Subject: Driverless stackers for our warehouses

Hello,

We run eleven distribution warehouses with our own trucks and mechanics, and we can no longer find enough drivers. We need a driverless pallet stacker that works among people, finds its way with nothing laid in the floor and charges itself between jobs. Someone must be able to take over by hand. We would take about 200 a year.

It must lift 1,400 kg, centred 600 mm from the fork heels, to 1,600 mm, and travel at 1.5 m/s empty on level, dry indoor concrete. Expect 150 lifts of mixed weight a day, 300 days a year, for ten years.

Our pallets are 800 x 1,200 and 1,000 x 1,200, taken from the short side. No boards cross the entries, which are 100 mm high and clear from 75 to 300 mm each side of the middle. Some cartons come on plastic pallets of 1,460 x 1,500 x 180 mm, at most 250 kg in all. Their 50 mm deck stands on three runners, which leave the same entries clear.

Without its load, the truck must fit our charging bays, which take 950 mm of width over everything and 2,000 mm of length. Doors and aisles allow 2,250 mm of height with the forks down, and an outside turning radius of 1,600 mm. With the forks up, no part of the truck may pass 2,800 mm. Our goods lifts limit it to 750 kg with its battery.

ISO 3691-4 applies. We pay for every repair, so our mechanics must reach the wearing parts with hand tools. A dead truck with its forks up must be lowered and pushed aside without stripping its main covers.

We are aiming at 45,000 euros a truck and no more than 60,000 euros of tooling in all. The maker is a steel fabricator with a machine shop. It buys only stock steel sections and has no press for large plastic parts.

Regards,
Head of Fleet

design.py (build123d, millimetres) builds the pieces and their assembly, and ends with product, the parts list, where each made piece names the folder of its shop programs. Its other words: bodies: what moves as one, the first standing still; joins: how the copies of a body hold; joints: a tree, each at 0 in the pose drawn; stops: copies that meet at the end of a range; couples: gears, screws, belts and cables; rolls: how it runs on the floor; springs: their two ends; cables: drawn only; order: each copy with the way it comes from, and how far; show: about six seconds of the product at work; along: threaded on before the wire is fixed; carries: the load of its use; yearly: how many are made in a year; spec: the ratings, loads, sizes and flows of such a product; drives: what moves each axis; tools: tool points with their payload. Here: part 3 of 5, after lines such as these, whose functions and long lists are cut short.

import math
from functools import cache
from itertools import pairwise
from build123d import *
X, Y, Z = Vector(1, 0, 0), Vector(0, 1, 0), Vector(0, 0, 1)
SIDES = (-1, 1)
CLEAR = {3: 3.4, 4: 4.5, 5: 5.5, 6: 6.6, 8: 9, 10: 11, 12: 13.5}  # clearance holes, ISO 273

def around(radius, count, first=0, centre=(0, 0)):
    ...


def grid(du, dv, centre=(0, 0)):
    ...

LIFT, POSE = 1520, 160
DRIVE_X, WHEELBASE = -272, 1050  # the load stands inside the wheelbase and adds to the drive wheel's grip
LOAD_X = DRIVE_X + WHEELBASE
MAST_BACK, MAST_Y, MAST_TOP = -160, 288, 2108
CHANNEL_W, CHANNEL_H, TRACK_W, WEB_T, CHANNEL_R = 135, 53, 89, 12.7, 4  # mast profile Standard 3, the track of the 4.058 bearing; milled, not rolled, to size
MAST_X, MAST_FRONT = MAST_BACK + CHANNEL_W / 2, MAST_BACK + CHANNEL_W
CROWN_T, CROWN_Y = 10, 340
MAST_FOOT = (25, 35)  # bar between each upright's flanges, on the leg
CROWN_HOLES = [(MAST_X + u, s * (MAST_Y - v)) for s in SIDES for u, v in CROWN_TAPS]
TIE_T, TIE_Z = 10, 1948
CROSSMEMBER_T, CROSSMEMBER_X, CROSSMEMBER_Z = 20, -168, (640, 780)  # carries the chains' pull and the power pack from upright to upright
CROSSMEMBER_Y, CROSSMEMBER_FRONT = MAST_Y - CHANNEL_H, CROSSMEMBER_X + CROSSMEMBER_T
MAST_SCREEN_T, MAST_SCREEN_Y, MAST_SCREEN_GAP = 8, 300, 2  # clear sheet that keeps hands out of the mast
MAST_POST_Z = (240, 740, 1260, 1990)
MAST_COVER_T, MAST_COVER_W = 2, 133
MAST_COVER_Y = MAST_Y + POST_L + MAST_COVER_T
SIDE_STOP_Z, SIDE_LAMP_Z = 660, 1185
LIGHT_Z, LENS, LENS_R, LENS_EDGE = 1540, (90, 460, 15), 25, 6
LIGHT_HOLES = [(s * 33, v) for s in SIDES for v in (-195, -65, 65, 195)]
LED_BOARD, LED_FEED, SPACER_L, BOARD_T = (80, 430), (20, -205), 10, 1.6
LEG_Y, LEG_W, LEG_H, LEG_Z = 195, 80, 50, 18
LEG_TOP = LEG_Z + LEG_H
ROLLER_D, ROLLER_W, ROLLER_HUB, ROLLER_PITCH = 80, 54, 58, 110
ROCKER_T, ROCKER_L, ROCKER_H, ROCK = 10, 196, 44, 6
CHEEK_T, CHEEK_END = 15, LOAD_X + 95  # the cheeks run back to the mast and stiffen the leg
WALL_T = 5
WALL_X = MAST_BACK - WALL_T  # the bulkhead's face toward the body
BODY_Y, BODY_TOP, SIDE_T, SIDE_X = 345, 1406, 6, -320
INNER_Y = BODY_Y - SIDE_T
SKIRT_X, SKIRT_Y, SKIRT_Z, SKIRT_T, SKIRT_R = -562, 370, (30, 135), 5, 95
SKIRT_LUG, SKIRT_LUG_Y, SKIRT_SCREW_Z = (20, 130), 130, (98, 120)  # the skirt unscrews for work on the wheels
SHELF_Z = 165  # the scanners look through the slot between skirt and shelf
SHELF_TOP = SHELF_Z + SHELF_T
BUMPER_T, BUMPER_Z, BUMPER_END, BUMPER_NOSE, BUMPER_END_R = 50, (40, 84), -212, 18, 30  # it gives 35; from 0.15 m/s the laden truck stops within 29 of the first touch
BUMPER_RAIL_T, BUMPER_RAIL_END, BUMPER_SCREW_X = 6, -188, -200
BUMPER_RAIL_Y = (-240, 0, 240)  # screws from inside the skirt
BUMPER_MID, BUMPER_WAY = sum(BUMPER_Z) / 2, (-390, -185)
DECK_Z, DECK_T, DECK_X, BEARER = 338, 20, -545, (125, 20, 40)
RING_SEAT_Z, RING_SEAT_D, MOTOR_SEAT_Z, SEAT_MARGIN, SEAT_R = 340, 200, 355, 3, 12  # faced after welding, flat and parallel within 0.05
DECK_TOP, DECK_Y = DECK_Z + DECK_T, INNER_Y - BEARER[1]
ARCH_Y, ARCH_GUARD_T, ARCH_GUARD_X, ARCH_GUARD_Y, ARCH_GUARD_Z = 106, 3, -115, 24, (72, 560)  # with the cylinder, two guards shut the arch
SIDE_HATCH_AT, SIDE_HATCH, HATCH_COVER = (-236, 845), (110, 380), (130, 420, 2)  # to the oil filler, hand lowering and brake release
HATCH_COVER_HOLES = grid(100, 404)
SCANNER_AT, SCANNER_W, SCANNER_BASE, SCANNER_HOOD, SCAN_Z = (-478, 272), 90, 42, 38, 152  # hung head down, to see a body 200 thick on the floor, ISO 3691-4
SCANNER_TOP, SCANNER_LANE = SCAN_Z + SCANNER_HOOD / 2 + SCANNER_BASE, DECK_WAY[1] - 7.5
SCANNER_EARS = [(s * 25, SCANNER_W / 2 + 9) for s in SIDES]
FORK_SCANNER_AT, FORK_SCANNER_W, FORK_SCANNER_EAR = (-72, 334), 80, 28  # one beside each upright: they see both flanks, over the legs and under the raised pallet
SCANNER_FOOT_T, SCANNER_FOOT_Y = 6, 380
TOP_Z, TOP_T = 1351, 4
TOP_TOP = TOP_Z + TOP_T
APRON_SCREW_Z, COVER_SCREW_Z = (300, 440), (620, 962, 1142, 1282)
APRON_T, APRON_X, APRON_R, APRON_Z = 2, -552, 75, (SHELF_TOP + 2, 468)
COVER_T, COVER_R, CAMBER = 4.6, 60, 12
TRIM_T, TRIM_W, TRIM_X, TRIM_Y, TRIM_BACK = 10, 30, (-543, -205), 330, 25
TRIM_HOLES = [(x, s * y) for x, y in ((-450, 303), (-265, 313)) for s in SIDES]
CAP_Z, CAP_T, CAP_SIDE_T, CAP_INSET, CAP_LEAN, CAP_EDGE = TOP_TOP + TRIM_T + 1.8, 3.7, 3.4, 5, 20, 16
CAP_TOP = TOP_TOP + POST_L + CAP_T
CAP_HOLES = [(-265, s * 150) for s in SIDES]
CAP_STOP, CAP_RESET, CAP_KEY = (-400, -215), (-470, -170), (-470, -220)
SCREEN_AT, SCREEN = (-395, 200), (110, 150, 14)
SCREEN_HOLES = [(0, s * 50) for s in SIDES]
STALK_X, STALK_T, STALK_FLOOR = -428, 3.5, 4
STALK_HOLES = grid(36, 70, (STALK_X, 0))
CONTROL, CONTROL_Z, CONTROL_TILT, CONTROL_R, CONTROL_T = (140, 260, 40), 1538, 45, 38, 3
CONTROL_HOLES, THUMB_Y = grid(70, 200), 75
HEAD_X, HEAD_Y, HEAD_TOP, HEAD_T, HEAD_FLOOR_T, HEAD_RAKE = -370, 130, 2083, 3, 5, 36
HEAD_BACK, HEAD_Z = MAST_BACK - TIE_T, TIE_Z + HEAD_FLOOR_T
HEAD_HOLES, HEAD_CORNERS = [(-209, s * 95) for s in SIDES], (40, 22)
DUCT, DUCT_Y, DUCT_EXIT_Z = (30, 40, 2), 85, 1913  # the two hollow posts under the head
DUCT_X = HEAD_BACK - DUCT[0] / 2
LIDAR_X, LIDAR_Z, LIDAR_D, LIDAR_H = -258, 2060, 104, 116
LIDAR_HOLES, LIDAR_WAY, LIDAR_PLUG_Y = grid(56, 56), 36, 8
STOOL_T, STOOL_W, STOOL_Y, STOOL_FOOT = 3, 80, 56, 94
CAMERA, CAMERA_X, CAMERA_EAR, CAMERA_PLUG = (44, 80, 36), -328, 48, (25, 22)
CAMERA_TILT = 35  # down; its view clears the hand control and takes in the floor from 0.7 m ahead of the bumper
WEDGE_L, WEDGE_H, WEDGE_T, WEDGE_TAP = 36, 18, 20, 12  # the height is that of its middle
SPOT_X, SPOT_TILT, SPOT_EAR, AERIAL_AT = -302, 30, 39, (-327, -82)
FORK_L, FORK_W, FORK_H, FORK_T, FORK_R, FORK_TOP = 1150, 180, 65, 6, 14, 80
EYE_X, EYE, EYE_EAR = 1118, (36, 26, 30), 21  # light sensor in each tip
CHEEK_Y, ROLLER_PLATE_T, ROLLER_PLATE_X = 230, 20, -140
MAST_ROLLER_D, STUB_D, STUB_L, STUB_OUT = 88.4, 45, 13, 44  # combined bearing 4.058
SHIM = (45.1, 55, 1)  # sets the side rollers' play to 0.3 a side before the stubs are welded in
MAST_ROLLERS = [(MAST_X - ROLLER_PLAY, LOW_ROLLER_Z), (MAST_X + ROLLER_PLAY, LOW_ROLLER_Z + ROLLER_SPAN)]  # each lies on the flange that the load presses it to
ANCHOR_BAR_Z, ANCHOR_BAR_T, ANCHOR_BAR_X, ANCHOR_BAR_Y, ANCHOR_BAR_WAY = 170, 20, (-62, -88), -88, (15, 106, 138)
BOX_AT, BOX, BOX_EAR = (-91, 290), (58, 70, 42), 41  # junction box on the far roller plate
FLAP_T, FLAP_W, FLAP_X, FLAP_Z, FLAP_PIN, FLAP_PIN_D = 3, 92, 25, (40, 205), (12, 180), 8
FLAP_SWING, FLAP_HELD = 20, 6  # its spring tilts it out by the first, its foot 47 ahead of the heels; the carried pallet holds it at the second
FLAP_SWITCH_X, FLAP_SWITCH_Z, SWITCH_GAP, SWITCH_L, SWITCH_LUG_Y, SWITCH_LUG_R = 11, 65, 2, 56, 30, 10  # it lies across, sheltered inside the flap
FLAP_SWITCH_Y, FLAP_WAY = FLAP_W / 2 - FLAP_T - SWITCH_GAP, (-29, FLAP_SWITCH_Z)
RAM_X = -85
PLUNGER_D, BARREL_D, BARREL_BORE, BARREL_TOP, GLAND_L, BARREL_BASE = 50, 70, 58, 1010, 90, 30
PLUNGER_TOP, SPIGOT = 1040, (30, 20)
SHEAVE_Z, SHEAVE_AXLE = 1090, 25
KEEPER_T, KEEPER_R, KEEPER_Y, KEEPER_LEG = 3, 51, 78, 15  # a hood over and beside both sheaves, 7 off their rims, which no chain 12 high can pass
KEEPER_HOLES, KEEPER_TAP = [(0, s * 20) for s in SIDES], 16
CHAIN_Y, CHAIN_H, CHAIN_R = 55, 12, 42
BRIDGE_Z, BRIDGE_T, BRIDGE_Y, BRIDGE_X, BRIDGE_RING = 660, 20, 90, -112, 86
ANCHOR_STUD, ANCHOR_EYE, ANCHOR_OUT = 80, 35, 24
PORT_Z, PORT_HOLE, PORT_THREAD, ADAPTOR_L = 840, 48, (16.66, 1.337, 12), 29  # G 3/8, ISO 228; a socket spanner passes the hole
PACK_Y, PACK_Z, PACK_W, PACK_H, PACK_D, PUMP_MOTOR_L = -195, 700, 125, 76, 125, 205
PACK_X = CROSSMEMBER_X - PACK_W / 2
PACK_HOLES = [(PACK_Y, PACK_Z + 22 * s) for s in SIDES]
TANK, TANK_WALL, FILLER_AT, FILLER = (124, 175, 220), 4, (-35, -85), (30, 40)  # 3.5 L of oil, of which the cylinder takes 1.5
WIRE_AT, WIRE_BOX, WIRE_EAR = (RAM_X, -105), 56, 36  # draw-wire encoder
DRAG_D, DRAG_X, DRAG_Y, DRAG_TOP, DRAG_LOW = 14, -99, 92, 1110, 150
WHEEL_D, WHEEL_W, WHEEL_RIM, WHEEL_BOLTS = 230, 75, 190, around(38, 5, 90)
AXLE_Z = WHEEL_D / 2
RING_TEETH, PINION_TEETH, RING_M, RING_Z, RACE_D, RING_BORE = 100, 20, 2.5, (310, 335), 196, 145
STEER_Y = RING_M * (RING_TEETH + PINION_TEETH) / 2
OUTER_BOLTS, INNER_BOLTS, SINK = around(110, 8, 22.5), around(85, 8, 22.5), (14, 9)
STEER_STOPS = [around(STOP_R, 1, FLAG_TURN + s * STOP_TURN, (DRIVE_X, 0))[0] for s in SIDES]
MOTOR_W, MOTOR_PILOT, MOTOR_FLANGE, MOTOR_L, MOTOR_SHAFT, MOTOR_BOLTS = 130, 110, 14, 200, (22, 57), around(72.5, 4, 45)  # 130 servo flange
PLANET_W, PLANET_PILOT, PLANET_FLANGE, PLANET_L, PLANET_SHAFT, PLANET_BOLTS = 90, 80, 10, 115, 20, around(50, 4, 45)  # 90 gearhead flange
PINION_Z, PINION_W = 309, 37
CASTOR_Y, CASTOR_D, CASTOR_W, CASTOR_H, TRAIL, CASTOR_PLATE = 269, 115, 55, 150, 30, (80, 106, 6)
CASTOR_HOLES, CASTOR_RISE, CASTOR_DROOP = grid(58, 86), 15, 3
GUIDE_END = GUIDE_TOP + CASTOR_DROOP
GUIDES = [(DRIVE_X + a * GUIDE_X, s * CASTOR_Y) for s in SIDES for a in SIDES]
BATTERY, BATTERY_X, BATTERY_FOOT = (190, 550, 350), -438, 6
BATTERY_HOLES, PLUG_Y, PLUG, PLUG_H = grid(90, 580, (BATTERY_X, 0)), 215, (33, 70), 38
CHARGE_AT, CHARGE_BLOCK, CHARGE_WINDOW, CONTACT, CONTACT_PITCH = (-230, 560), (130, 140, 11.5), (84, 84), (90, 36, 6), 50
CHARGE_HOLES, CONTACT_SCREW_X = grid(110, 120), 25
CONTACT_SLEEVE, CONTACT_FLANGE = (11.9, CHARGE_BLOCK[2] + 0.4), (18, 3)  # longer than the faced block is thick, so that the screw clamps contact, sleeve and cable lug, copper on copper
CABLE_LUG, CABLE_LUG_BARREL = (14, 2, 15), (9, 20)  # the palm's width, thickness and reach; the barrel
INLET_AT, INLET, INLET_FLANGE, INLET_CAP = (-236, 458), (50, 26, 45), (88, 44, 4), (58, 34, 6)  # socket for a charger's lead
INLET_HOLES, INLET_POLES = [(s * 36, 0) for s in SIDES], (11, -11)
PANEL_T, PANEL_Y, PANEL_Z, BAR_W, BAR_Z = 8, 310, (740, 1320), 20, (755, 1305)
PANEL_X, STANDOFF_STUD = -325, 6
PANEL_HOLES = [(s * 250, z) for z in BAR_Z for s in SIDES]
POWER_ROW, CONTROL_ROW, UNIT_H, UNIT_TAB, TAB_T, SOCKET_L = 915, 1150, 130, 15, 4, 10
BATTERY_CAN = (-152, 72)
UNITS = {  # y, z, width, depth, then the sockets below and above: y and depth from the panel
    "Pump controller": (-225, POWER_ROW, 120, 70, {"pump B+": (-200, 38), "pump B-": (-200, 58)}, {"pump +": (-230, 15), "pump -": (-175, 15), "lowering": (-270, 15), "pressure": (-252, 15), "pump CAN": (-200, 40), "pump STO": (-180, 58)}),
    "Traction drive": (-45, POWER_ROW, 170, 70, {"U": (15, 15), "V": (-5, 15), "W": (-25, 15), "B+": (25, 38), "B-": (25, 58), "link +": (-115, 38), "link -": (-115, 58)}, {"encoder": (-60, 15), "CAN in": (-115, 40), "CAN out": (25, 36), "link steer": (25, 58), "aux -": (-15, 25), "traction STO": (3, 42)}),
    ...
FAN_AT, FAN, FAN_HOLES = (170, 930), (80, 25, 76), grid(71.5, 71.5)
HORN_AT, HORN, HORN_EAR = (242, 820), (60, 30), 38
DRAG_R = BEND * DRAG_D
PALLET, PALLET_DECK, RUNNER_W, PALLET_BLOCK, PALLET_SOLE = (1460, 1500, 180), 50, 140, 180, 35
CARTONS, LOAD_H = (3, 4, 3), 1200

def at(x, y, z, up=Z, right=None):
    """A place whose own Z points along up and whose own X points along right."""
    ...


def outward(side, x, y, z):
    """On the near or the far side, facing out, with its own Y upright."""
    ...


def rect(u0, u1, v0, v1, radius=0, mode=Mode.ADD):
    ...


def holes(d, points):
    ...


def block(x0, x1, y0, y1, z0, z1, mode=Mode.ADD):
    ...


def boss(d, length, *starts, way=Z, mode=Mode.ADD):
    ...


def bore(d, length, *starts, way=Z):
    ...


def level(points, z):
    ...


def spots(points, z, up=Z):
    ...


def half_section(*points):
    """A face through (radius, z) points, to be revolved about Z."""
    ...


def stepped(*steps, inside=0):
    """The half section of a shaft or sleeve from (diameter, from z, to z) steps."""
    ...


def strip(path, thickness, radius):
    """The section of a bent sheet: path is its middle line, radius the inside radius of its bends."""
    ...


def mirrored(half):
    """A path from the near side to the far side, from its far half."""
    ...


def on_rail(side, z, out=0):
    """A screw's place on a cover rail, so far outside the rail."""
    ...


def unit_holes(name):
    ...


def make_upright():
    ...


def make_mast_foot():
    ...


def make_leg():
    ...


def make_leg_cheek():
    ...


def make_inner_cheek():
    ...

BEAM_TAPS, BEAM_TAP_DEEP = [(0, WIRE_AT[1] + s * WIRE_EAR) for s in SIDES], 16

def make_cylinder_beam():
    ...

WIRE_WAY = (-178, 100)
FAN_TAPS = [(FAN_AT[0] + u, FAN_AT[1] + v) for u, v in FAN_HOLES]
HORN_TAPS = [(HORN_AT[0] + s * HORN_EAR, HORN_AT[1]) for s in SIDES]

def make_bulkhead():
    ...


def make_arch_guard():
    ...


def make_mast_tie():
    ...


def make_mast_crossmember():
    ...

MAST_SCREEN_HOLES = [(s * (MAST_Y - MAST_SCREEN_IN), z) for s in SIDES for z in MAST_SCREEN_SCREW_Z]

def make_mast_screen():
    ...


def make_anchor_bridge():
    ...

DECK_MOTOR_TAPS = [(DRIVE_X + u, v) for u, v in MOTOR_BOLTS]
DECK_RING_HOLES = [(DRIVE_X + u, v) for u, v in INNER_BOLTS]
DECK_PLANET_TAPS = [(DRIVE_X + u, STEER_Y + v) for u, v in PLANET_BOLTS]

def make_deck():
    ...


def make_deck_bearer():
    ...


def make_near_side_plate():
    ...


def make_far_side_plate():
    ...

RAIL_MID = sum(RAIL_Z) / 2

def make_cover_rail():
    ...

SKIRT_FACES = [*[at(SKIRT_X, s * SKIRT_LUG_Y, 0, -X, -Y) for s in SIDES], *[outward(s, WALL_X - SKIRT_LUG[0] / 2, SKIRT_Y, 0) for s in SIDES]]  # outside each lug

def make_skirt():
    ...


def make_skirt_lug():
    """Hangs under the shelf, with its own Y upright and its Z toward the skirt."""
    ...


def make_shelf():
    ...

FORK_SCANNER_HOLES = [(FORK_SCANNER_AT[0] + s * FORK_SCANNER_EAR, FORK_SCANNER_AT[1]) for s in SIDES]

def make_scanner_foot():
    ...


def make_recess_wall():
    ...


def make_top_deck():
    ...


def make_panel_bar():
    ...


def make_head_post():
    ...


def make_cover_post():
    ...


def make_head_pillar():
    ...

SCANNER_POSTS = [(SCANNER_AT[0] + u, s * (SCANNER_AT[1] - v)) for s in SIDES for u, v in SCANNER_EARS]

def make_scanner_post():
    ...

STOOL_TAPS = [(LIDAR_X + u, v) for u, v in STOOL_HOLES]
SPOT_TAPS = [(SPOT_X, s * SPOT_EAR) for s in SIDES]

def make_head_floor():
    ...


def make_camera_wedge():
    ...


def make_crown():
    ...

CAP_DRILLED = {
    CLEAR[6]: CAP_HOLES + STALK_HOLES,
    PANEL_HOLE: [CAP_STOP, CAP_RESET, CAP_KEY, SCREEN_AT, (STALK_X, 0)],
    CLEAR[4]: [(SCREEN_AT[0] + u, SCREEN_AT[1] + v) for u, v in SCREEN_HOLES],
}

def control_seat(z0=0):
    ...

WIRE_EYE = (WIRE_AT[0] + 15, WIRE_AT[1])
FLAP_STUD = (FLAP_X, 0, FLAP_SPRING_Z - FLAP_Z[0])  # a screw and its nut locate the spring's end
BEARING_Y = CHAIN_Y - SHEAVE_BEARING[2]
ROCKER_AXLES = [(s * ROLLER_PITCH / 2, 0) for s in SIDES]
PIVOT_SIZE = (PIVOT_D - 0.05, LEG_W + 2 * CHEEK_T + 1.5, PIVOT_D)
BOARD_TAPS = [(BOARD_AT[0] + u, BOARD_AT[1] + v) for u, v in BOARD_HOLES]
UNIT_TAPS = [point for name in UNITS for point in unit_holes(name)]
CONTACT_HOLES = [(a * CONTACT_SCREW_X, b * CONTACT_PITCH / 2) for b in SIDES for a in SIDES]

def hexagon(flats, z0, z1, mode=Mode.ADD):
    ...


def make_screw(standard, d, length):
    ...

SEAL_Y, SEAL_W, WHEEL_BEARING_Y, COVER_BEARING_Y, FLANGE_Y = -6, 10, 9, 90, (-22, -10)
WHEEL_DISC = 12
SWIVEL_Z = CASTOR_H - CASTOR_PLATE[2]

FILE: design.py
def make_castor_plate():
    with BuildPart() as plate:
        with BuildSketch(Plane.XY.offset(SWIVEL_Z)):
            RectangleRounded(*CASTOR_PLATE[:2], 8)
            holes(CLEAR[8], CASTOR_HOLES)
        extrude(amount=CASTOR_PLATE[2])
        revolve(stepped((34, SWIVEL_Z - 24, SWIVEL_Z - 20), (24, SWIVEL_Z - 20, SWIVEL_Z - 6), (74, SWIVEL_Z - 6, SWIVEL_Z)), Axis.Z)
    return plate.part


def make_castor_fork():
    inner, top = CASTOR_W / 2 + 3, SWIVEL_Z - 6.1
    with BuildPart() as fork:
        with BuildSketch(Plane.XZ):
            Polygon((-30, top - 6), (-20, 90), (TRAIL - 14, CASTOR_D / 2 - 14), (TRAIL + 16, CASTOR_D / 2 - 14), (TRAIL + 16, 90), (30, top - 6), align=None)
        extrude(amount=inner + 5, both=True)
        block(-CASTOR_D, CASTOR_D, -inner, inner, 0, top - 13.8, Mode.SUBTRACT)
        boss(74, 13.8, (0, 0, top - 13.8))
        bore(24.1, 20, (0, 0, top), way=-Z)
        boss(20, 2 * inner + 16, (TRAIL, -inner - 8, CASTOR_D / 2), way=Y)  # axle bolt
    return fork.part


def make_castor_hub():
    with BuildPart() as hub:
        revolve(stepped((50, -CASTOR_W / 2 - 2.8, -CASTOR_W / 2), (CASTOR_D - 20, -CASTOR_W / 2, CASTOR_W / 2), (50, CASTOR_W / 2, CASTOR_W / 2 + 2.8), inside=20.06), Axis.Z)
        for z in (-CASTOR_W / 2, 5):
            revolve(stepped((CASTOR_D - 32, z, z + CASTOR_W / 2 - 5), inside=56), Axis.Z, mode=Mode.SUBTRACT)
    return hub.part


def make_roller_stub():
    """Stub and inner ring of a combined bearing, which is taken apart for welding; z = 0 seats on the roller plate."""
    with BuildPart() as stub:
        revolve(stepped((STUB_D - 0.03, -STUB_L, 0), (62, 0, 10), (54, 10, 38)), Axis.Z)
        bore(40, 18, (0, 0, 38), way=-Z)
    return stub.part


def make_side_roller():
    with BuildPart() as cover:
        revolve(stepped((39.97, 21, 38), (59, 38, STUB_OUT - 3)), Axis.Z)
        boss(22, 26, (-13, 0, STUB_OUT - 11), way=X)
    return cover.part


def make_roller_ring():
    with BuildPart() as ring:
        boss(MAST_ROLLER_D - 0.04, 30, (0, 0, 10.1))
        fillet(ring.edges().filter_by(GeomType.CIRCLE), 3)
        revolve(stepped((54.06, 10, 37.9), (60, 37.9, 41)), Axis.Z, mode=Mode.SUBTRACT)
    return ring.part


FLOOR_Z, GLAND_Z, PORT_L = LEG_TOP + BARREL_BASE, BARREL_TOP - GLAND_L, 56


def make_cylinder_barrel():
    with BuildPart() as barrel:
        revolve(stepped((BARREL_D, LEG_TOP, BARREL_TOP - 25), (BARREL_D + 8, BARREL_TOP - 25, BARREL_TOP)), Axis.Z)
        boss(26, PORT_L, (0, 0, PORT_Z), way=-X)  # G 3/8 port with the burst valve
        revolve(stepped((BARREL_BORE, FLOOR_Z, GLAND_Z), (PLUNGER_D + 0.1, GLAND_Z, BARREL_TOP)), Axis.Z, mode=Mode.SUBTRACT)
        bore(8, PORT_L, (0, 0, PORT_Z), way=-X)
        bore(PORT_THREAD[0], PORT_THREAD[2] + 2, (-PORT_L, 0, PORT_Z), way=X)
        bore(12, BARREL_BASE - 6, (0, 0, LEG_TOP))
    return barrel.part


def make_port_adaptor():
    d, _, length = PORT_THREAD
    with BuildPart() as adaptor:
        revolve(stepped((d, -length, 0), (d - 2, 0, ADAPTOR_L - length), (d, ADAPTOR_L - length, ADAPTOR_L)), Axis.Z)
        hexagon(22, 0, 14)
        bore(8, length + ADAPTOR_L, (0, 0, -length))
    return adaptor.part


def make_cylinder_plunger():
    with BuildPart() as plunger:
        revolve(stepped((BARREL_BORE - 0.2, FLOOR_Z, GLAND_Z - LIFT / 2), (PLUNGER_D, GLAND_Z - LIFT / 2, PLUNGER_TOP), (SPIGOT[0] - 0.1, PLUNGER_TOP, PLUNGER_TOP + SPIGOT[1])), Axis.Z)
    return plunger.part


def make_chain_anchor():
    with BuildPart() as anchor:
        block(-9, 9, -11, 11, 0, ANCHOR_EYE)
        chamfer(anchor.edges().group_by(Axis.Z)[-1].filter_by(Axis.Y), 3)
        for y in (-6, 4):  # the chain's leaves lie in the slots
            block(-9, 9, y, y + 2, ANCHOR_EYE - 16, ANCHOR_EYE, Mode.SUBTRACT)
        boss(4.5, 24, (0, -12, ANCHOR_EYE - 8), way=Y)
        boss(12, ANCHOR_STUD, (0, 0, 0), way=-Z)
    return anchor.part


HOSE_PORT, VALVE_LEAD, LOWERING_LEAD = (0, PACK_W / 2 + 20, 0), (35, -PACK_W / 2 - 25, 0), (38, PACK_W / 2 + 25, 25)
PILOT_PORT, PRESSURE_LEAD = (-42, PACK_W / 2 + 14, 18), (-40, PACK_W / 2 + 40, -18)  # both on the cylinder's side of the seat valve
PUMP_STUDS = [(0, s * 35, PUMP_MOTOR_L + 14) for s in SIDES]
PACK_TAPS = [(PACK_W / 2, y - PACK_Y, z - PACK_Z) for y, z in PACK_HOLES]


def make_pack_manifold():
    with BuildPart() as manifold:
        Box(PACK_W, PACK_W, PACK_H)
        chamfer(manifold.edges().filter_by(Axis.Z), 6)
        boss(22, 20, HOSE_PORT, way=-Y)
        boss(36, 50, (10, -PACK_W / 2, 0), way=-Y)  # seat valve's coil
        boss(22, 64, (10, -PACK_W / 2, 0), way=-Y)  # its knob lowers the forks by hand
        boss(10, 10, VALVE_LEAD, way=-X)
        boss(36, 50, (LOWERING_LEAD[0], PACK_W / 2, 0), way=Y)  # proportional valve's coil
        boss(10, 10, LOWERING_LEAD, way=-Z)
        boss(20, 8, (-35, -PACK_W / 2, 20), way=-Y)  # relief valve
        boss(12, 14, PILOT_PORT, way=-Y)
        boss(20, 40, PRESSURE_LEAD, way=-Y)  # pressure sensor
        boss(62, 70, (0, 0, -PACK_H / 2), way=-Z)  # gear pump, in the tank
        boss(14, TANK[2] - 16, (15, 0, -PACK_H / 2), way=-Z)  # suction pipe
        bore(10, 20, *PACK_TAPS, way=-X)
    return manifold.part


def make_pack_tank():
    deep, wide, high = TANK
    with BuildPart() as tank:
        for wall, mode in ((0, Mode.ADD), (TANK_WALL, Mode.SUBTRACT)):
            with BuildSketch(Plane.XY.offset(-wall)):
                rect(wall - deep / 2, deep / 2 - wall, PACK_W / 2 - wide + wall, PACK_W / 2 - wall, 15 - wall)
            extrude(amount=2 * wall - high, mode=mode)
        bore(PACK_D - 25, TANK_WALL, (0, 0, 0), way=-Z)
        boss(*FILLER, (*FILLER_AT, 0))  # upright filler with breather and dipstick
        bore(FILLER[0] - 2 * TANK_WALL, FILLER[1], (*FILLER_AT, -TANK_WALL))
    return tank.part


def make_pack_motor():
    with BuildPart() as motor:
        revolve(stepped((PACK_D, 0, 18), (PACK_D - 8, 18, PUMP_MOTOR_L - 70), (PACK_D, PUMP_MOTOR_L - 70, PUMP_MOTOR_L)), Axis.Z)
        fillet(motor.edges().group_by(Axis.Z)[-1], 10)
        boss(14, 14, *PUMP_STUDS, way=-Z)
    return motor.part


def eared(size, ears, d, radius=4):
    """A sensor's or box's case on z = 0, with screw ears 4 thick."""
    with BuildPart() as case:
        with BuildSketch():
            RectangleRounded(*size[:2], radius)
        extrude(amount=size[2])
        with BuildSketch():
            for u, v in ears:
                SlotCenterPoint((0.8 * u, 0.8 * v), (u, v), 2.2 * d)
            holes(CLEAR[d], ears)
        extrude(amount=TAB_T)
    return case.part


def make_height_encoder():
    with BuildPart() as encoder:
        add(eared((WIRE_BOX,) * 3, [(0, s * WIRE_EAR) for s in SIDES], 5))
        boss(10, 8, (WIRE_EYE[0] - WIRE_AT[0], 0, WIRE_BOX))
        boss(10, 8, (0, -WIRE_BOX / 2, WIRE_WAY[1] - LEG_TOP + 12), way=-Y)
    return encoder.part


def make_wire_eye():
    with BuildPart() as eye:
        revolve(stepped((9, -10, 0), (5, 0, 10)), Axis.Z)
    return eye.part


SCANNER_LEAD, FORK_SCANNER_LEAD = (0, SCANNER_W / 2 + 6, 22), (-FORK_SCANNER_W / 2 - 6, 0, 15)


def make_safety_scanner():
    with BuildPart() as scanner:
        add(eared((SCANNER_W, SCANNER_W, SCANNER_BASE), SCANNER_EARS, 6, 30))
        boss(12, 8, SCANNER_LEAD, way=-Y)
    return scanner.part


def make_scanner_hood(d, high):
    with BuildPart() as hood:
        revolve(half_section((0, 0), (0.4 * d, 0), (d / 2, high - 6), (d / 2, high - 1), (d / 2 - 1, high), (0, high)), Axis.Z)
    return hood.part


def make_fork_scanner():
    with BuildPart() as scanner:
        with BuildSketch():
            RectangleRounded(FORK_SCANNER_W, FORK_SCANNER_W, 8)
        extrude(amount=SCANNER_BASE)
        boss(12, 8, FORK_SCANNER_LEAD, way=X)
        bore(5, 12, *[(s * FORK_SCANNER_EAR, 0, 0) for s in SIDES])
    return scanner.part


def make_tip_sensor():
    with BuildPart() as sensor:
        add(eared(EYE, [(0, s * EYE_EAR) for s in SIDES], 4, 3))
        boss(11, 2, (EYE[0] / 2, 0, EYE[2] / 2 + 4), way=X)
        boss(8, 5, (-EYE[0] / 2, 0, EYE[2] / 2), way=-X)
    return sensor.part


BOX_LEADS, BOX_OUT = (-20, 0, 20), 28


def make_junction_box():
    with BuildPart() as box:
        add(eared(BOX, [(s * BOX_EAR, 0) for s in SIDES], 5))
        boss(9, 6, *[(BOX[0] / 2, v, BOX_OUT) for v in BOX_LEADS], way=X)
        boss(22, SOCKET_L, (DRAG_X - BOX_AT[0], -BOX[1] / 2, CHEEK_Y - ROLLER_PLATE_T - DRAG_Y - 2 * DRAG_R), way=-Y)
    return box.part


def make_chain_socket():
    with BuildPart() as socket:
        hexagon(26, 0, 8)
        revolve(stepped((20, -WALL_T - 1, 0), (18, 0, 26)), Axis.Z)
    return socket.part


def make_lidar_base():
    with BuildPart() as base:
        boss(LIDAR_D, 58, (0, 0, 0))
        chamfer(base.edges().group_by(Axis.Z)[-1], 3)
        boss(12, 15, *[(0, s * LIDAR_PLUG_Y, 0) for s in SIDES], way=-Z)  # data and supply
        bore(5, 12, *level(LIDAR_HOLES, 0))
    return base.part


def make_camera():
    with BuildPart() as camera:
        add(eared(CAMERA, [(0, s * CAMERA_EAR) for s in SIDES], 4))
        boss(20, 3, *[(-CAMERA[0] / 2, s * 20, CAMERA[2] / 2) for s in SIDES], way=-X)
        boss(10, 6, *[(CAMERA[0] / 2, s * CAMERA_PLUG[0], CAMERA_PLUG[1]) for s in SIDES], way=X)  # data and supply
    return camera.part


SPOT_DROP = TIE_Z - DUCT_EXIT_Z + 8
SPOT_AIM = Vector(-math.cos(math.radians(SPOT_TILT)), 0, -math.sin(math.radians(SPOT_TILT)))


def make_spot_lamp():
    """A floor spot in its tilting stirrup, which hangs under z = 0."""
    with BuildPart() as lamp:
        block(-10, 10, -31, 31, -SPOT_DROP - 8, 0)
        block(-10, 10, -28, 28, -SPOT_DROP - 8, -3, Mode.SUBTRACT)
        block(-10, 10, -SPOT_EAR - 8, SPOT_EAR + 8, -3, 0)
        with Locations(at(0, 0, -SPOT_DROP, SPOT_AIM, Y)):
            Cylinder(13, 44)
            with Locations((0, 0, 14)):
                Cone(13, 22, 24, align=(Align.CENTER, Align.CENTER, Align.MIN))
        boss(10, 58, (0, -29, -SPOT_DROP), way=Y)
        boss(8, 28, (0, 0, DUCT_EXIT_Z - TIE_Z), way=X)
        bore(CLEAR[5], 3, *[(0, s * SPOT_EAR, 0) for s in SIDES], way=-Z)
    return lamp.part


def make_puck(d, high):
    with BuildPart() as puck:
        boss(d, high, (0, 0, 0))
        fillet(puck.edges().group_by(Axis.Z)[-1], high / 3)
    return puck.part


def make_screen():
    with BuildPart() as screen:
        with BuildSketch():
            RectangleRounded(*SCREEN[:2], 8)
        extrude(amount=SCREEN[2])
        chamfer(screen.edges().group_by(Axis.Z)[-1], 2)
        block(10 - SCREEN[0] / 2, SCREEN[0] / 2 - 10, 10 - SCREEN[1] / 2, SCREEN[1] / 2 - 10, SCREEN[2] - 1, SCREEN[2], Mode.SUBTRACT)
        boss(14, SOCKET_L, (0, 0, 0), way=-Z)
        bore(4, 9, *level(SCREEN_HOLES, 0))
    return screen.part


def make_sheet(length, width, thickness):
    with BuildPart() as sheet:
        with BuildSketch():
            RectangleRounded(length, width, 2)
        extrude(amount=thickness)
    return sheet.part


STOP_COLLAR, STOP_HEAD, STOP_RISE, STOP_STEM, STOP_THREAD = (29.5, 11), (40, 19), 39, 18.04, 13
STOP_NUT, STOP_PANEL, STOP_BLOCK, STOP_DEEP, STOP_WIRE = (29, 6), 2, (10, 38), 47, 39


def make_stop_body():
    with BuildPart() as body:
        boss(*STOP_COLLAR, (0, 0, 0))
        fillet(body.edges().group_by(Axis.Z)[-1], 1.2)
        boss(22, STOP_THREAD, (0, 0, 0), way=-Z)
        bore(STOP_STEM + 0.3, 6, (0, 0, STOP_COLLAR[1]), way=-Z)
    return body.part

def make_stop_head():
    d, high = STOP_HEAD
    with BuildPart() as head:
        boss(d, high, (0, 0, STOP_RISE - high))
        fillet(head.edges().group_by(Axis.Z)[-1], high / 2)
        fillet(head.edges().group_by(Axis.Z)[0], 1.5)
        boss(STOP_STEM, STOP_RISE - STOP_COLLAR[1] - 2, (0, 0, STOP_COLLAR[1] - 0.8))
        with BuildSketch(Plane.XY.offset(STOP_RISE)):  # arrows that show the way to turn
            for turn in (0, 120, 240):
                SlotArc(CenterArc((0, 0), 0.19 * d, turn, 60), 0.035 * d)
                with Locations(Location(around(0.19 * d, 1, turn)[0], turn + 30)):
                    RegularPolygon(0.07 * d, 3)
        extrude(amount=-0.7, mode=Mode.SUBTRACT)
    return head.part


def make_stop_nut():
    d, high = STOP_NUT
    with BuildPart() as nut:
        revolve(stepped((d, -STOP_PANEL - high, -STOP_PANEL), inside=22), Axis.Z)
        bore(d / 10, high, *level(around(d / 2, 12), -STOP_PANEL), way=-Z)
    return nut.part


def make_stop_contacts():
    (wide, long), half = STOP_BLOCK, STOP_COLLAR[0] / 2
    with BuildPart() as contacts:
        block(-half, half, -half, half, -STOP_THREAD - 6, -STOP_THREAD)
        fillet(contacts.edges().filter_by(Axis.Z), 2)
        for s in SIDES:
            block(s * 0.15, s * (wide - 0.15), -long / 2, long / 2, -STOP_DEEP, -STOP_THREAD - 6)
        with Locations(*level(grid(wide, long), -STOP_WIRE)):
            Box(4.5, 12, 4.5, mode=Mode.SUBTRACT)  # the wires go in at the blocks' ends
        terminals = grid(wide, long - 10)
        bore(6.5, 3, *level(terminals, -STOP_DEEP))
        boss(5.5, 2.4, *level(terminals, 1 - STOP_DEEP))
        with Locations(*level(terminals, 1 - STOP_DEEP)):
            Box(5.5, 1, 1.6, mode=Mode.SUBTRACT)
    return contacts.part


DEVICE_DEEP = 34


def make_panel_device():
    """A 22 mm lamp or push button."""
    with BuildPart() as device:
        revolve(stepped((22, -DEVICE_DEEP, 0), (29, 0, 5), (24, 5, 12)), Axis.Z)
        fillet(device.edges().group_by(Axis.Z)[-1], 4)
    return device.part


def make_thumb_stick():
    with BuildPart() as stick:
        add(make_panel_device())
        revolve(stepped((8, 12, 17), (16, 17, 21)), Axis.Z)
    return stick.part


def make_key_switch():
    with BuildPart() as switch:
        add(make_panel_device())
        block(-4, 4, -1, 1, 2, 12, Mode.SUBTRACT)
    return switch.part


BUMPER_H, BUMPER_TAPS = BUMPER_Z[1] - BUMPER_Z[0], [(SKIRT_X, y, 0) for y in BUMPER_RAIL_Y]


def round_skirt(out, deep, end):
    """The plan of a band that runs round the skirt, so far out from it, back to end."""
    middle = out + deep / 2
    return strip(mirrored([(SKIRT_X - middle, SKIRT_Y + middle), (end, SKIRT_Y + middle)]), deep, SKIRT_R + SKIRT_T + out)


def make_bumper_rail():
    half = SKIRT_Y + BUMPER_RAIL_T
    with BuildPart() as rail:
        extrude(round_skirt(0, BUMPER_RAIL_T, BUMPER_RAIL_END), BUMPER_H / 2, both=True)
        bore(CLEAR[5], 2 * half, (BUMPER_SCREW_X, -half, 0), way=Y)
        bore(5, BUMPER_RAIL_T, *BUMPER_TAPS, way=-X)
    return rail.part


def make_bumper():
    with BuildPart() as bumper:
        with BuildSketch() as band:
            add(round_skirt(BUMPER_RAIL_T, BUMPER_T, BUMPER_END))
            ends = band.vertices().group_by(Axis.X)[-1].sort_by(Axis.Y)
            fillet([ends[0], ends[-1]], BUMPER_END_R)
        extrude(amount=BUMPER_H / 2, both=True)
        fillet(bumper.edges().filter_by(Axis.Y).group_by(Axis.X)[0], BUMPER_NOSE)
    return bumper.part


def make_cable_lug():
    (wide, thick, reach), barrel = CABLE_LUG, CABLE_LUG_BARREL
    with BuildPart() as lug:
        with BuildSketch():
            SlotCenterPoint((-reach / 2, 0), (0, 0), wide)
            holes(6.4, [(0, 0)])
        extrude(amount=thick)
        boss(*barrel, (-reach, 0, 0))
    return lug.part


def make_charge_socket():
    with BuildPart() as socket:
        with BuildSketch():
            RectangleRounded(*INLET_FLANGE[:2], 8)
            holes(CLEAR[5], INLET_HOLES)
        extrude(amount=INLET_FLANGE[2])
        with BuildSketch(Plane.XY.offset(INLET_FLANGE[2])):  # dust cap
            RectangleRounded(*INLET_CAP[:2], 6)
        extrude(amount=INLET_CAP[2])
        fillet(socket.edges().group_by(Axis.Z)[-1], 2)
        with BuildSketch():
            RectangleRounded(*INLET[:2], 4)
        extrude(amount=-INLET[2])
    return socket.part


INLET_LEADS = [(BATTERY[0] / 2 + SOCKET_L, y, INLET_AT[1] - DECK_TOP) for y in (245, 225)]
CHARGE_LEADS = [(BATTERY[0] / 2 + SOCKET_L, 245, CHARGE_AT[1] + s * CONTACT_PITCH / 2 - DECK_TOP) for s in SIDES]
BATTERY_SIGNALS = [(PANEL_X - BATTERY_CAN[1], BATTERY_CAN[0]), (CAP_KEY[0] - 5, CAP_KEY[1])]  # CAN and key, each plumb under its cable's other end


def make_battery():
    deep, wide, high = BATTERY
    with BuildPart() as battery:
        with BuildSketch():
            RectangleRounded(deep, wide, 6)
        extrude(amount=high)
        with BuildSketch():
            RectangleRounded(deep - 60, wide + 60, 8)
            holes(CLEAR[8], [(x - BATTERY_X, y) for x, y in BATTERY_HOLES])
        extrude(amount=BATTERY_FOOT)
        for s in SIDES:  # handles
            block(-55, 55, s * 130, s * 142, high, high + 22)
            block(-45, 45, s * 130, s * 142, high, high + 14, Mode.SUBTRACT)
        block(-PLUG[0] / 2, PLUG[0] / 2, PLUG_Y - PLUG[1] / 2, PLUG_Y + PLUG[1] / 2, high - 20, high, Mode.SUBTRACT)  # socket
        boss(13, SOCKET_L, *[(x - BATTERY_X, y, high) for x, y in BATTERY_SIGNALS])
        boss(14, SOCKET_L, *CHARGE_LEADS, *INLET_LEADS, way=-X)
    return battery.part


def make_battery_plug():
    with BuildPart() as plug:
        deep, wide = (size / 2 - 0.1 for size in PLUG)
        block(-deep, deep, -wide, wide, -20, PLUG_H - 8)
        boss(22, 8, *[(0, s * PLUG[1] / 4, PLUG_H - 8) for s in SIDES])
    return plug.part


def make_unit(name):
    """A controller's case with its tabs, fins and sockets, as it hangs on the panel: X toward -Y, Y up, Z out."""
    y, z, width, depth, below, above = UNITS[name]
    with BuildPart() as unit:
        with BuildSketch():
            RectangleRounded(width, UNIT_H, 4)
        extrude(amount=depth)
        with BuildSketch():
            RectangleRounded(width + 2 * UNIT_TAB, UNIT_H - 16, 4)
            holes(CLEAR[5], [(y - u, v - z) for u, v in unit_holes(name)])
        extrude(amount=TAB_T)
        if width > 55:
            with Locations((0, 0, depth)):
                with GridLocations(12, 0, int(width / 12) - 1, 1):
                    Box(6, UNIT_H - 24, 12, mode=Mode.SUBTRACT)
        for s, sockets in zip(SIDES, (below, above)):
            if sockets:
                boss(13, 2 * SOCKET_L, *[(y - u, s * (UNIT_H / 2 - SOCKET_L), w) for u, w in sockets.values()], way=s * Y)
    return unit.part


def make_standoff():
    with BuildPart() as standoff:
        hexagon(5.5, 0, SPACER_L)
        boss(3, STANDOFF_STUD, (0, 0, 0), way=-Z)
        bore(3, 7, (0, 0, SPACER_L), way=-Z)
    return standoff.part


def make_fan():
    side, deep, duct = FAN
    with BuildPart() as fan:
        with BuildSketch():
            RectangleRounded(side, side, 4)
            holes(duct, [(0, 0)])
            holes(4.3, FAN_HOLES)
        extrude(amount=deep)
        boss(35, deep - 2, (0, 0, 0))
        block(-side / 2, side / 2, -2, 2, 0, 3)
        with PolarLocations(26, 7):
            with Locations(Location((0, 0, 14), (40, 0, 0))):
                Box(20, 20, 1.2)
    return fan.part


def make_horn():
    with BuildPart() as horn:
        add(eared((HORN[0], HORN[0], HORN[1]), [(s * HORN_EAR, 0) for s in SIDES], 4, HORN[0] / 2 - 4))
        with Locations((0, 0, HORN[1] - 6)):
            Cone(8, 24, 12, mode=Mode.SUBTRACT)
    return horn.part


# ======== The load

def make_pallet():
    length, width, high = PALLET
    gap, low = (length - 3 * PALLET_BLOCK) / 2, PALLET_DECK - high
    with BuildPart() as pallet:
        block(0, length, -width / 2, width / 2, low, PALLET_DECK)
        fillet(pallet.edges().filter_by(Axis.Z), 25)
        for s in SIDES:
            block(0, length, s * RUNNER_W / 2, s * (width / 2 - RUNNER_W), low, 0, Mode.SUBTRACT)
            block(length / 2 + s * PALLET_BLOCK / 2, length / 2 + s * (PALLET_BLOCK / 2 + gap), -width, width, low + PALLET_SOLE, 0, Mode.SUBTRACT)
        with Locations((0, 0, PALLET_DECK / 2), (length, 0, PALLET_DECK / 2)):
            with GridLocations(0, 100, 1, 14):
                Box(40, 50, 26, mode=Mode.SUBTRACT)
    return pallet.part


def make_cartons():
    size = [total / n for total, n in zip((*PALLET[:2], LOAD_H), CARTONS)]
    with BuildPart() as carton:
        Box(*(v - 6 for v in size[:2]), size[2])
        chamfer(carton.edges().filter_by(Axis.Z), 18)
    with BuildPart() as stack:
        block(22, PALLET[0] - 22, 22 - PALLET[1] / 2, PALLET[1] / 2 - 22, 0, LOAD_H - 60)
        with Locations(*[(PALLET[0] / 2, 0, (k + 0.5) * size[2]) for k in range(CARTONS[2])]):
            with GridLocations(*size[:2], *CARTONS[:2]):
                add(carton.part)
        for k in range(1, CARTONS[2]):  # the joints between the layers
            add(Pos(PALLET[0] / 2, 0, k * size[2] - 3) * (make_sheet(*PALLET[:2], 6) - make_sheet(PALLET[0] - 30, PALLET[1] - 30, 6)), mode=Mode.SUBTRACT)
    return stack.part


# ======== Places

UP, HALF_UP = Pos(0, 0, POSE), Pos(0, 0, POSE / 2)
DRIVE, AXLE = Pos(DRIVE_X, 0, 0), at(DRIVE_X, 0, AXLE_Z, Y)
MOTOR, GEARHEAD = Pos(DRIVE_X, 0, MOTOR_SEAT_Z), Pos(DRIVE_X, STEER_Y, MOTOR_SEAT_Z)
PACK = Pos(PACK_X, PACK_Y, PACK_Z)
SEAT = Pos(STALK_X, 0, 0) * control_seat()
CAMERA_SEAT = Pos(CAMERA_X, 0, HEAD_Z + WEDGE_H) * Rot(0, -CAMERA_TILT, 0)
CHARGE = outward(1, CHARGE_AT[0], BODY_Y, CHARGE_AT[1])
CHARGE_SOCKET = outward(1, INLET_AT[0], BODY_Y, INLET_AT[1])
JUNCTION = UP * at(BOX_AT[0], CHEEK_Y - ROLLER_PLATE_T, BOX_AT[1], -Y)
LIGHTS = [outward(s, MAST_X, MAST_COVER_Y, LIGHT_Z) for s in SIDES]
LED_DEEP = MAST_COVER_T + SPACER_L + BOARD_T
STUBS = [UP * outward(s, x, CHEEK_Y + SHIM[2], z) for s in SIDES for x, z in MAST_ROLLERS]
SHEAVE_SEATS = [HALF_UP * outward(s, RAM_X, BEARING_Y, SHEAVE_Z) for s in SIDES]
ROCKERS = [at(LOAD_X, s * LEG_Y, ROLLER_D / 2, -Y) for s in SIDES]
CHEEK_SEATS = (LEG_W / 2, -LEG_W / 2 - CHEEK_T)
LOAD_ROLLERS = [rocker * Pos(u, v) for rocker in ROCKERS for u, v in ROCKER_AXLES]
ROCKER_PLATES = [rocker * Pos(0, 0, z) for rocker in ROCKERS for z in (-ROLLER_HUB / 2 - ROCKER_T, ROLLER_HUB / 2)]
CASTORS = [Pos(DRIVE_X, s * CASTOR_Y, 0) for s in SIDES]
CASTOR_WHEELS = [castor * at(TRAIL, 0, CASTOR_D / 2, Y) for castor in CASTORS]
SCANNERS = [at(SCANNER_AT[0], s * SCANNER_AT[1], SCANNER_TOP, -Z, s * X) for s in SIDES]
FORK_SCANNERS = [Pos(FORK_SCANNER_AT[0], s * FORK_SCANNER_AT[1], SKIRT_Z[0] + SCANNER_FOOT_T) for s in SIDES]
HATCH_COVERS = [outward(s, SIDE_HATCH_AT[0], BODY_Y, SIDE_HATCH_AT[1]) for s in SIDES]
TIP_SENSORS = [UP * at(EYE_X, s * LEG_Y, FORK_TOP - FORK_T, -Z) for s in SIDES]
FLAP_AXIS = UP * at(FLAP_PIN[0], 0, FLAP_PIN[1], -Y)
FLAP = UP * Pos(FLAP_PIN[0], 0, FLAP_PIN[1]) * Rot(0, -FLAP_HELD, 0) * Pos(-FLAP_PIN[0], 0, FLAP_Z[0] - FLAP_PIN[1])
PALLET_SWITCH, SWITCH_LUG = (UP * at(FLAP_SWITCH_X, y, FLAP_SWITCH_Z, -Y) for y in (FLAP_SWITCH_Y, SWITCH_LUG_Y))
ANCHOR_SEATS = [(Pos(RAM_X - CHAIN_R, s * CHAIN_Y, BRIDGE_Z + BRIDGE_T), BRIDGE_T) for s in SIDES] + [(UP * Pos(RAM_X + CHAIN_R, s * CHAIN_Y, ANCHOR_BAR_Z + ANCHOR_BAR_T), ANCHOR_BAR_T) for s in SIDES]
STOPS = [(outward(s, MAST_X, MAST_COVER_Y, SIDE_STOP_Z) * Rot(0, 0, 90), MAST_COVER_T) for s in SIDES] + [(Pos(*CAP_STOP, CAP_TOP), CAP_T)]
LAMPS = [(outward(s, MAST_X, MAST_COVER_Y, SIDE_LAMP_Z), MAST_COVER_T) for s in SIDES]
STICKS = [(SEAT * Pos(0, s * THUMB_Y, CONTROL[2]), CONTROL_T) for s in SIDES]
BUTTONS = [(SEAT * Pos(0, 0, CONTROL[2]), CONTROL_T), (Pos(*CAP_RESET, CAP_TOP), CAP_T)]  # hold-to-run and reset
KEY_SWITCH = (Pos(*CAP_KEY, CAP_TOP), CAP_T)
OVER = Rot(180, 0, 0)
POST_WASHER, PINION_WASHER, COVER_WASHER, CONTACT_WASHER = (11, 34, 3), (6.6, 28, 3), (6.4, 18, 1.6), (6.4, 14, 1.5)
SLEEVE_BACK = CHARGE_BLOCK[2] - CONTACT_SLEEVE[1] - CONTACT_FLANGE[1]
CONTACT_BACKS = [CHARGE * p for p in spots(CONTACT_HOLES, SLEEVE_BACK, -Z)]
CONTACT_WASHERS = [back * Pos(0, 0, CABLE_LUG[1] * (n % 2)) for n, back in enumerate(CONTACT_BACKS)]  # every second lies on a cable lug


def on_panel(y, z, out=0):
    return at(PANEL_X - out, y, z, -X, -Y)


def both_ends(place, grip):
    return [place * turn * Pos(0, 0, grip / 2) for turn in (Rot(0, 0, 0), OVER)]


# Screws of the drive unit, castors, rockers, cylinder, crosshead and carriage go in with thread locker.
SCREWS = {  # standard, diameter, length, places
    "Crown screw": ("ISO4762", 8, 25, spots(CROWN_HOLES, MAST_TOP + CROWN_T)),
    "Foot screw": ("ISO10642", 12, 70, [at(RAM_X, 0, LEG_Z, -Z)]),
    "Ring screw": ("ISO4762", 8, 45, [DRIVE * p for p in spots(OUTER_BOLTS, RING_Z[1] - SINK[1])]),
    "Deck screw": ("ISO4762", 8, 30, spots(DECK_RING_HOLES, DECK_TOP - SINK[1])),
    "Motor screw": ("ISO4762", 8, 25, spots(DECK_MOTOR_TAPS, MOTOR_SEAT_Z + MOTOR_FLANGE)),
    "Gearhead screw": ("ISO4762", 6, 20, spots(DECK_PLANET_TAPS, MOTOR_SEAT_Z + PLANET_FLANGE)),
    "Pinion screw": ("ISO4762", 6, 16, [at(DRIVE_X, STEER_Y, PINION_Z - PINION_WASHER[2], -Z)]),
    "Steering stop": ("ISO4762", 10, 12, spots(STEER_STOPS, DECK_Z, -Z)),
    "Wheel screw": ("ISO4762", 10, 25, [AXLE * p for p in spots(WHEEL_BOLTS, FLANGE_Y[0] - WHEEL_DISC, -Z)]),
    "Castor screw": ("ISO4762", 8, 25, [castor * p for castor in CASTORS for p in spots(CASTOR_HOLES, SWIVEL_Z, -Z)]),
    "Post screw": ("ISO4762", 10, 20, spots(GUIDES, GUIDE_END + POST_WASHER[2])),
    "Crosshead screw": ("ISO4026", 8, 16, [HALF_UP * at(RAM_X + SHEAVE_AXLE / 2 + 16, 0, SHEAVE_Z, X), HALF_UP * at(RAM_X + SPIGOT[0] / 2 - 0.05 + 16, 0, PLUNGER_TOP + SPIGOT[1] / 2, X)]),
    "Keeper screw": ("ISO4762", 6, 12, [HALF_UP * Pos(RAM_X, 0, 0) * p for p in spots(KEEPER_HOLES, SHEAVE_Z + KEEPER_R + KEEPER_T)]),
    "Pivot screw": ("ISO4026", 6, 16, spots([(LOAD_X, s * LEG_Y + a * (LEG_W + CHEEK_T) / 2) for s in SIDES for a in SIDES], (ROLLER_D + PIVOT_SIZE[0]) / 2 + 16)),
    "Pack screw": ("ISO4762", 10, 35, [at(CROSSMEMBER_FRONT, y, z, X) for y, z in PACK_HOLES]),
    "Encoder screw": ("ISO4762", 5, 16, spots([(RAM_X + u, v) for u, v in BEAM_TAPS], LEG_TOP + TAB_T)),
    "Battery screw": ("ISO4762", 8, 20, spots(BATTERY_HOLES, DECK_TOP + BATTERY_FOOT)),
    "Panel screw": ("ISO4762", 6, 20, [on_panel(y, z) for y, z in PANEL_HOLES]),
    "Unit screw": ("ISO4762", 5, 12, [on_panel(y, z, TAB_T) for y, z in UNIT_TAPS]),
    "Board screw": ("ISO4762", 3, 8, [on_panel(y, z, SPACER_L + BOARD_T) for y, z in BOARD_TAPS]),
    "Fan screw": ("ISO4762", 4, 30, [at(WALL_X - FAN[1], y, z, -X) for y, z in FAN_TAPS]),
    "Horn screw": ("ISO4762", 4, 8, [at(WALL_X - TAB_T, y, z, -X) for y, z in HORN_TAPS]),
    "Scanner screw": ("ISO4762", 6, 16, spots(SCANNER_POSTS, SCANNER_TOP)),
    "Skirt screw": ("ISO7380", 6, 20, [face * Pos(0, z) for face in SKIRT_FACES for z in SKIRT_SCREW_Z]),
    "Hatch screw": ("ISO7380", 5, 8, [cover * p for cover in HATCH_COVERS for p in spots(HATCH_COVER_HOLES, HATCH_COVER[2])]),
    "Mast screen screw": ("ISO7380", 6, 20, [at(MAST_BACK - MAST_SCREEN_T - COVER_WASHER[2], y, z, -X) for y, z in MAST_SCREEN_HOLES]),
    "Bumper screw": ("ISO7380", 5, 12, [outward(s, BUMPER_SCREW_X, SKIRT_Y + BUMPER_RAIL_T, BUMPER_MID) for s in SIDES]),
    "Bumper rail screw": ("ISO4762", 5, 10, [at(SKIRT_X + SKIRT_T, y, BUMPER_MID, X) for y in BUMPER_RAIL_Y]),
    "Apron screw": ("ISO7380", 6, 8, [on_rail(s, z, APRON_T) for s in SIDES for z in APRON_SCREW_Z]),
    "Cover screw": ("ISO7380", 6, 12, [on_rail(s, z, COVER_T + COVER_WASHER[2]) for s in SIDES for z in COVER_SCREW_Z]),
    "Mast cover screw": ("ISO7380", 6, 12, [outward(s, MAST_X, MAST_COVER_Y, z) for s in SIDES for z in MAST_POST_Z]),
    "Trim screw": ("ISO7380", 4, 16, spots(TRIM_HOLES, TOP_TOP + TRIM_T)),
    "Cap screw": ("ISO7380", 6, 16, spots(CAP_HOLES, CAP_TOP + COVER_WASHER[2])),
    "Stalk screw": ("ISO4762", 6, 20, spots(STALK_HOLES, CAP_TOP + STALK_FLOOR)),
    "Control screw": ("ISO7380", 4, 12, [SEAT * p for p in spots(CONTROL_HOLES, -STALK_T, -Z)]),
    "Screen screw": ("ISO7380", 4, 12, spots(CAP_DRILLED[CLEAR[4]], CAP_TOP - CAP_T, -Z)),
    "Head screw": ("ISO7380", 6, 16, spots(HEAD_HOLES, HEAD_TOP + COVER_WASHER[2])),
    "Stool screw": ("ISO4762", 5, 8, spots(STOOL_TAPS, HEAD_Z + STOOL_T)),
    "Lidar screw": ("ISO4762", 5, 12, spots([(LIDAR_X + u, v) for u, v in LIDAR_HOLES], LIDAR_Z - STOOL_T, -Z)),
    "Camera screw": ("ISO4762", 4, 12, [CAMERA_SEAT * Pos(0, s * CAMERA_EAR, TAB_T) for s in SIDES]),
    "Spot screw": ("ISO4762", 5, 8, spots(SPOT_TAPS, TIE_Z - 3, -Z)),
    "Light screw": ("ISO4762", 3, 20, [light * p for light in LIGHTS for p in spots(LIGHT_HOLES, -LED_DEEP, -Z)]),
    "Box screw": ("ISO4762", 5, 16, [JUNCTION * Pos(s * BOX_EAR, 0, TAB_T) for s in SIDES]),
    "Fork scanner screw": ("ISO4762", 5, 16, spots([(x, s * y) for s in SIDES for x, y in FORK_SCANNER_HOLES], SKIRT_Z[0], -Z)),
    "Tip screw": ("ISO4762", 4, 8, [sensor * Pos(0, s * EYE_EAR, TAB_T) for sensor in TIP_SENSORS for s in SIDES]),
    "Flap screw": ("ISO10642", 4, 10, [FLAP * at(*FLAP_STUD, X)]),
    "Charge screw": ("ISO7380", 5, 20, [CHARGE * p for p in spots(CHARGE_HOLES, CHARGE_BLOCK[2])]),
    "Socket screw": ("ISO7380", 5, 10, [CHARGE_SOCKET * p for p in spots(INLET_HOLES, INLET_FLANGE[2])]),
    "Contact screw": ("ISO10642", 6, 35, [CHARGE * p for p in spots(CONTACT_HOLES, CHARGE_BLOCK[2] + CONTACT[2])]),
}


def screws(name):
    return [place * make_screw(*SCREWS[name][:3]) for place in SCREWS[name][3]]


def copies(piece, places):
    return [place * piece for place in places]


def behind(fittings):
    return [place * Pos(0, 0, -thickness) for place, thickness in fittings]


if __name__ == "__main__":
    assembly = Compound(children=[
        Pos(RAM_X, 0, LEG_Z + LEG_H / 2) * make_cylinder_beam(),  # Cylinder beam-1
        *copies(make_leg(), [Pos(MAST_BACK, s * LEG_Y, LEG_Z + LEG_H / 2) for s in SIDES]),  # Leg
        *copies(make_leg_cheek(), [rocker * Pos(0, 0, z) for rocker, z in zip(ROCKERS, CHEEK_SEATS)]),  # Leg cheek
        *copies(make_inner_cheek(), [rocker * Pos(0, 0, z) for rocker, z in zip(ROCKERS, CHEEK_SEATS[::-1])]),  # Inner cheek
        *copies(make_upright(), [Pos(MAST_X, s * MAST_Y, LEG_Z) * Rot(0, 0, 90 + 90 * s) for s in SIDES]),  # Upright
        *copies(make_mast_foot(), [Pos(MAST_X, s * (MAST_Y - CHANNEL_H + MAST_FOOT[0] / 2), LEG_Z + MAST_FOOT[1] / 2) for s in SIDES]),  # Mast foot
        at(HEAD_BACK, 0, TIE_Z, X) * make_mast_tie(),  # Mast tie-1
        at(WALL_X, 0, 0, X) * make_bulkhead(),  # Bulkhead-1
        at(CROSSMEMBER_X, 0, 0, X) * make_mast_crossmember(),  # Mast crossmember-1
        at(MAST_BACK - MAST_SCREEN_T, 0, 0, X) * make_mast_screen(),  # Mast screen-1
        Pos(RAM_X, 0, BRIDGE_Z) * make_anchor_bridge(),  # Anchor bridge-1
        *copies(make_arch_guard(), [at(0, 0, sum(ARCH_GUARD_Z) / 2, s * Z) for s in SIDES]),  # Arch guard
        Pos(0, 0, SKIRT_Z[0]) * make_skirt(),  # Skirt-1
        Pos(0, 0, SHELF_Z) * make_shelf(),  # Shelf-1
        *copies(make_skirt_lug(), behind([(face, SKIRT_T + SKIRT_LUG[0] / 2) for face in SKIRT_FACES])),  # Skirt lug
        *copies(make_scanner_post(), spots(SCANNER_POSTS, SHELF_TOP)),  # Scanner post
        *copies(make_scanner_foot(), [at(0, 0, SKIRT_Z[0] + SCANNER_FOOT_T * (s < 0), s * Z) for s in SIDES]),  # Scanner foot
        Pos(0, 0, SHELF_TOP) * make_recess_wall(),  # Recess wall-1
        Pos(0, 0, DECK_Z) * make_deck(),  # Deck-1
        *copies(make_deck_bearer(), [Pos(WALL_X - BEARER[0], s * (DECK_Y + BEARER[1] / 2), DECK_Z + DECK_T / 2) for s in SIDES]),  # Deck bearer
        at(0, -INNER_Y, 0, -Y) * make_near_side_plate(),  # Near side plate-1
        at(0, BODY_Y, 0, -Y) * make_far_side_plate(),  # Far side plate-1
        *copies(make_cover_rail(), [at(0, 0, RAIL_MID, s * Z) for s in SIDES]),  # Cover rail
        *copies(make_panel_bar(), [Pos(PANEL_X + PANEL_T + BAR_W / 2, 0, z) for z in BAR_Z]),  # Panel bar
        Pos(0, 0, TOP_Z) * make_top_deck(),  # Top deck-1
        *copies(make_head_post(), [Pos(DUCT_X, s * DUCT_Y, TOP_TOP) for s in SIDES]),  # Head post
        Pos(0, 0, TIE_Z) * make_head_floor(),  # Head floor-1
        *copies(make_cover_post(), [outward(s, MAST_X, MAST_Y, z) for s in SIDES for z in MAST_POST_Z] + spots(CAP_HOLES + STALK_HOLES, TOP_TOP)),  # Cover post
        *copies(make_head_pillar(), spots(HEAD_HOLES, HEAD_Z)),  # Head pillar
        *copies(make_camera_wedge(), [at(CAMERA_X, s * CAMERA_EAR + WEDGE_T / 2, HEAD_Z, -Y) for s in SIDES]),  # Camera wedge
        Pos(0, 0, MAST_TOP) * make_crown(),  # Crown-1
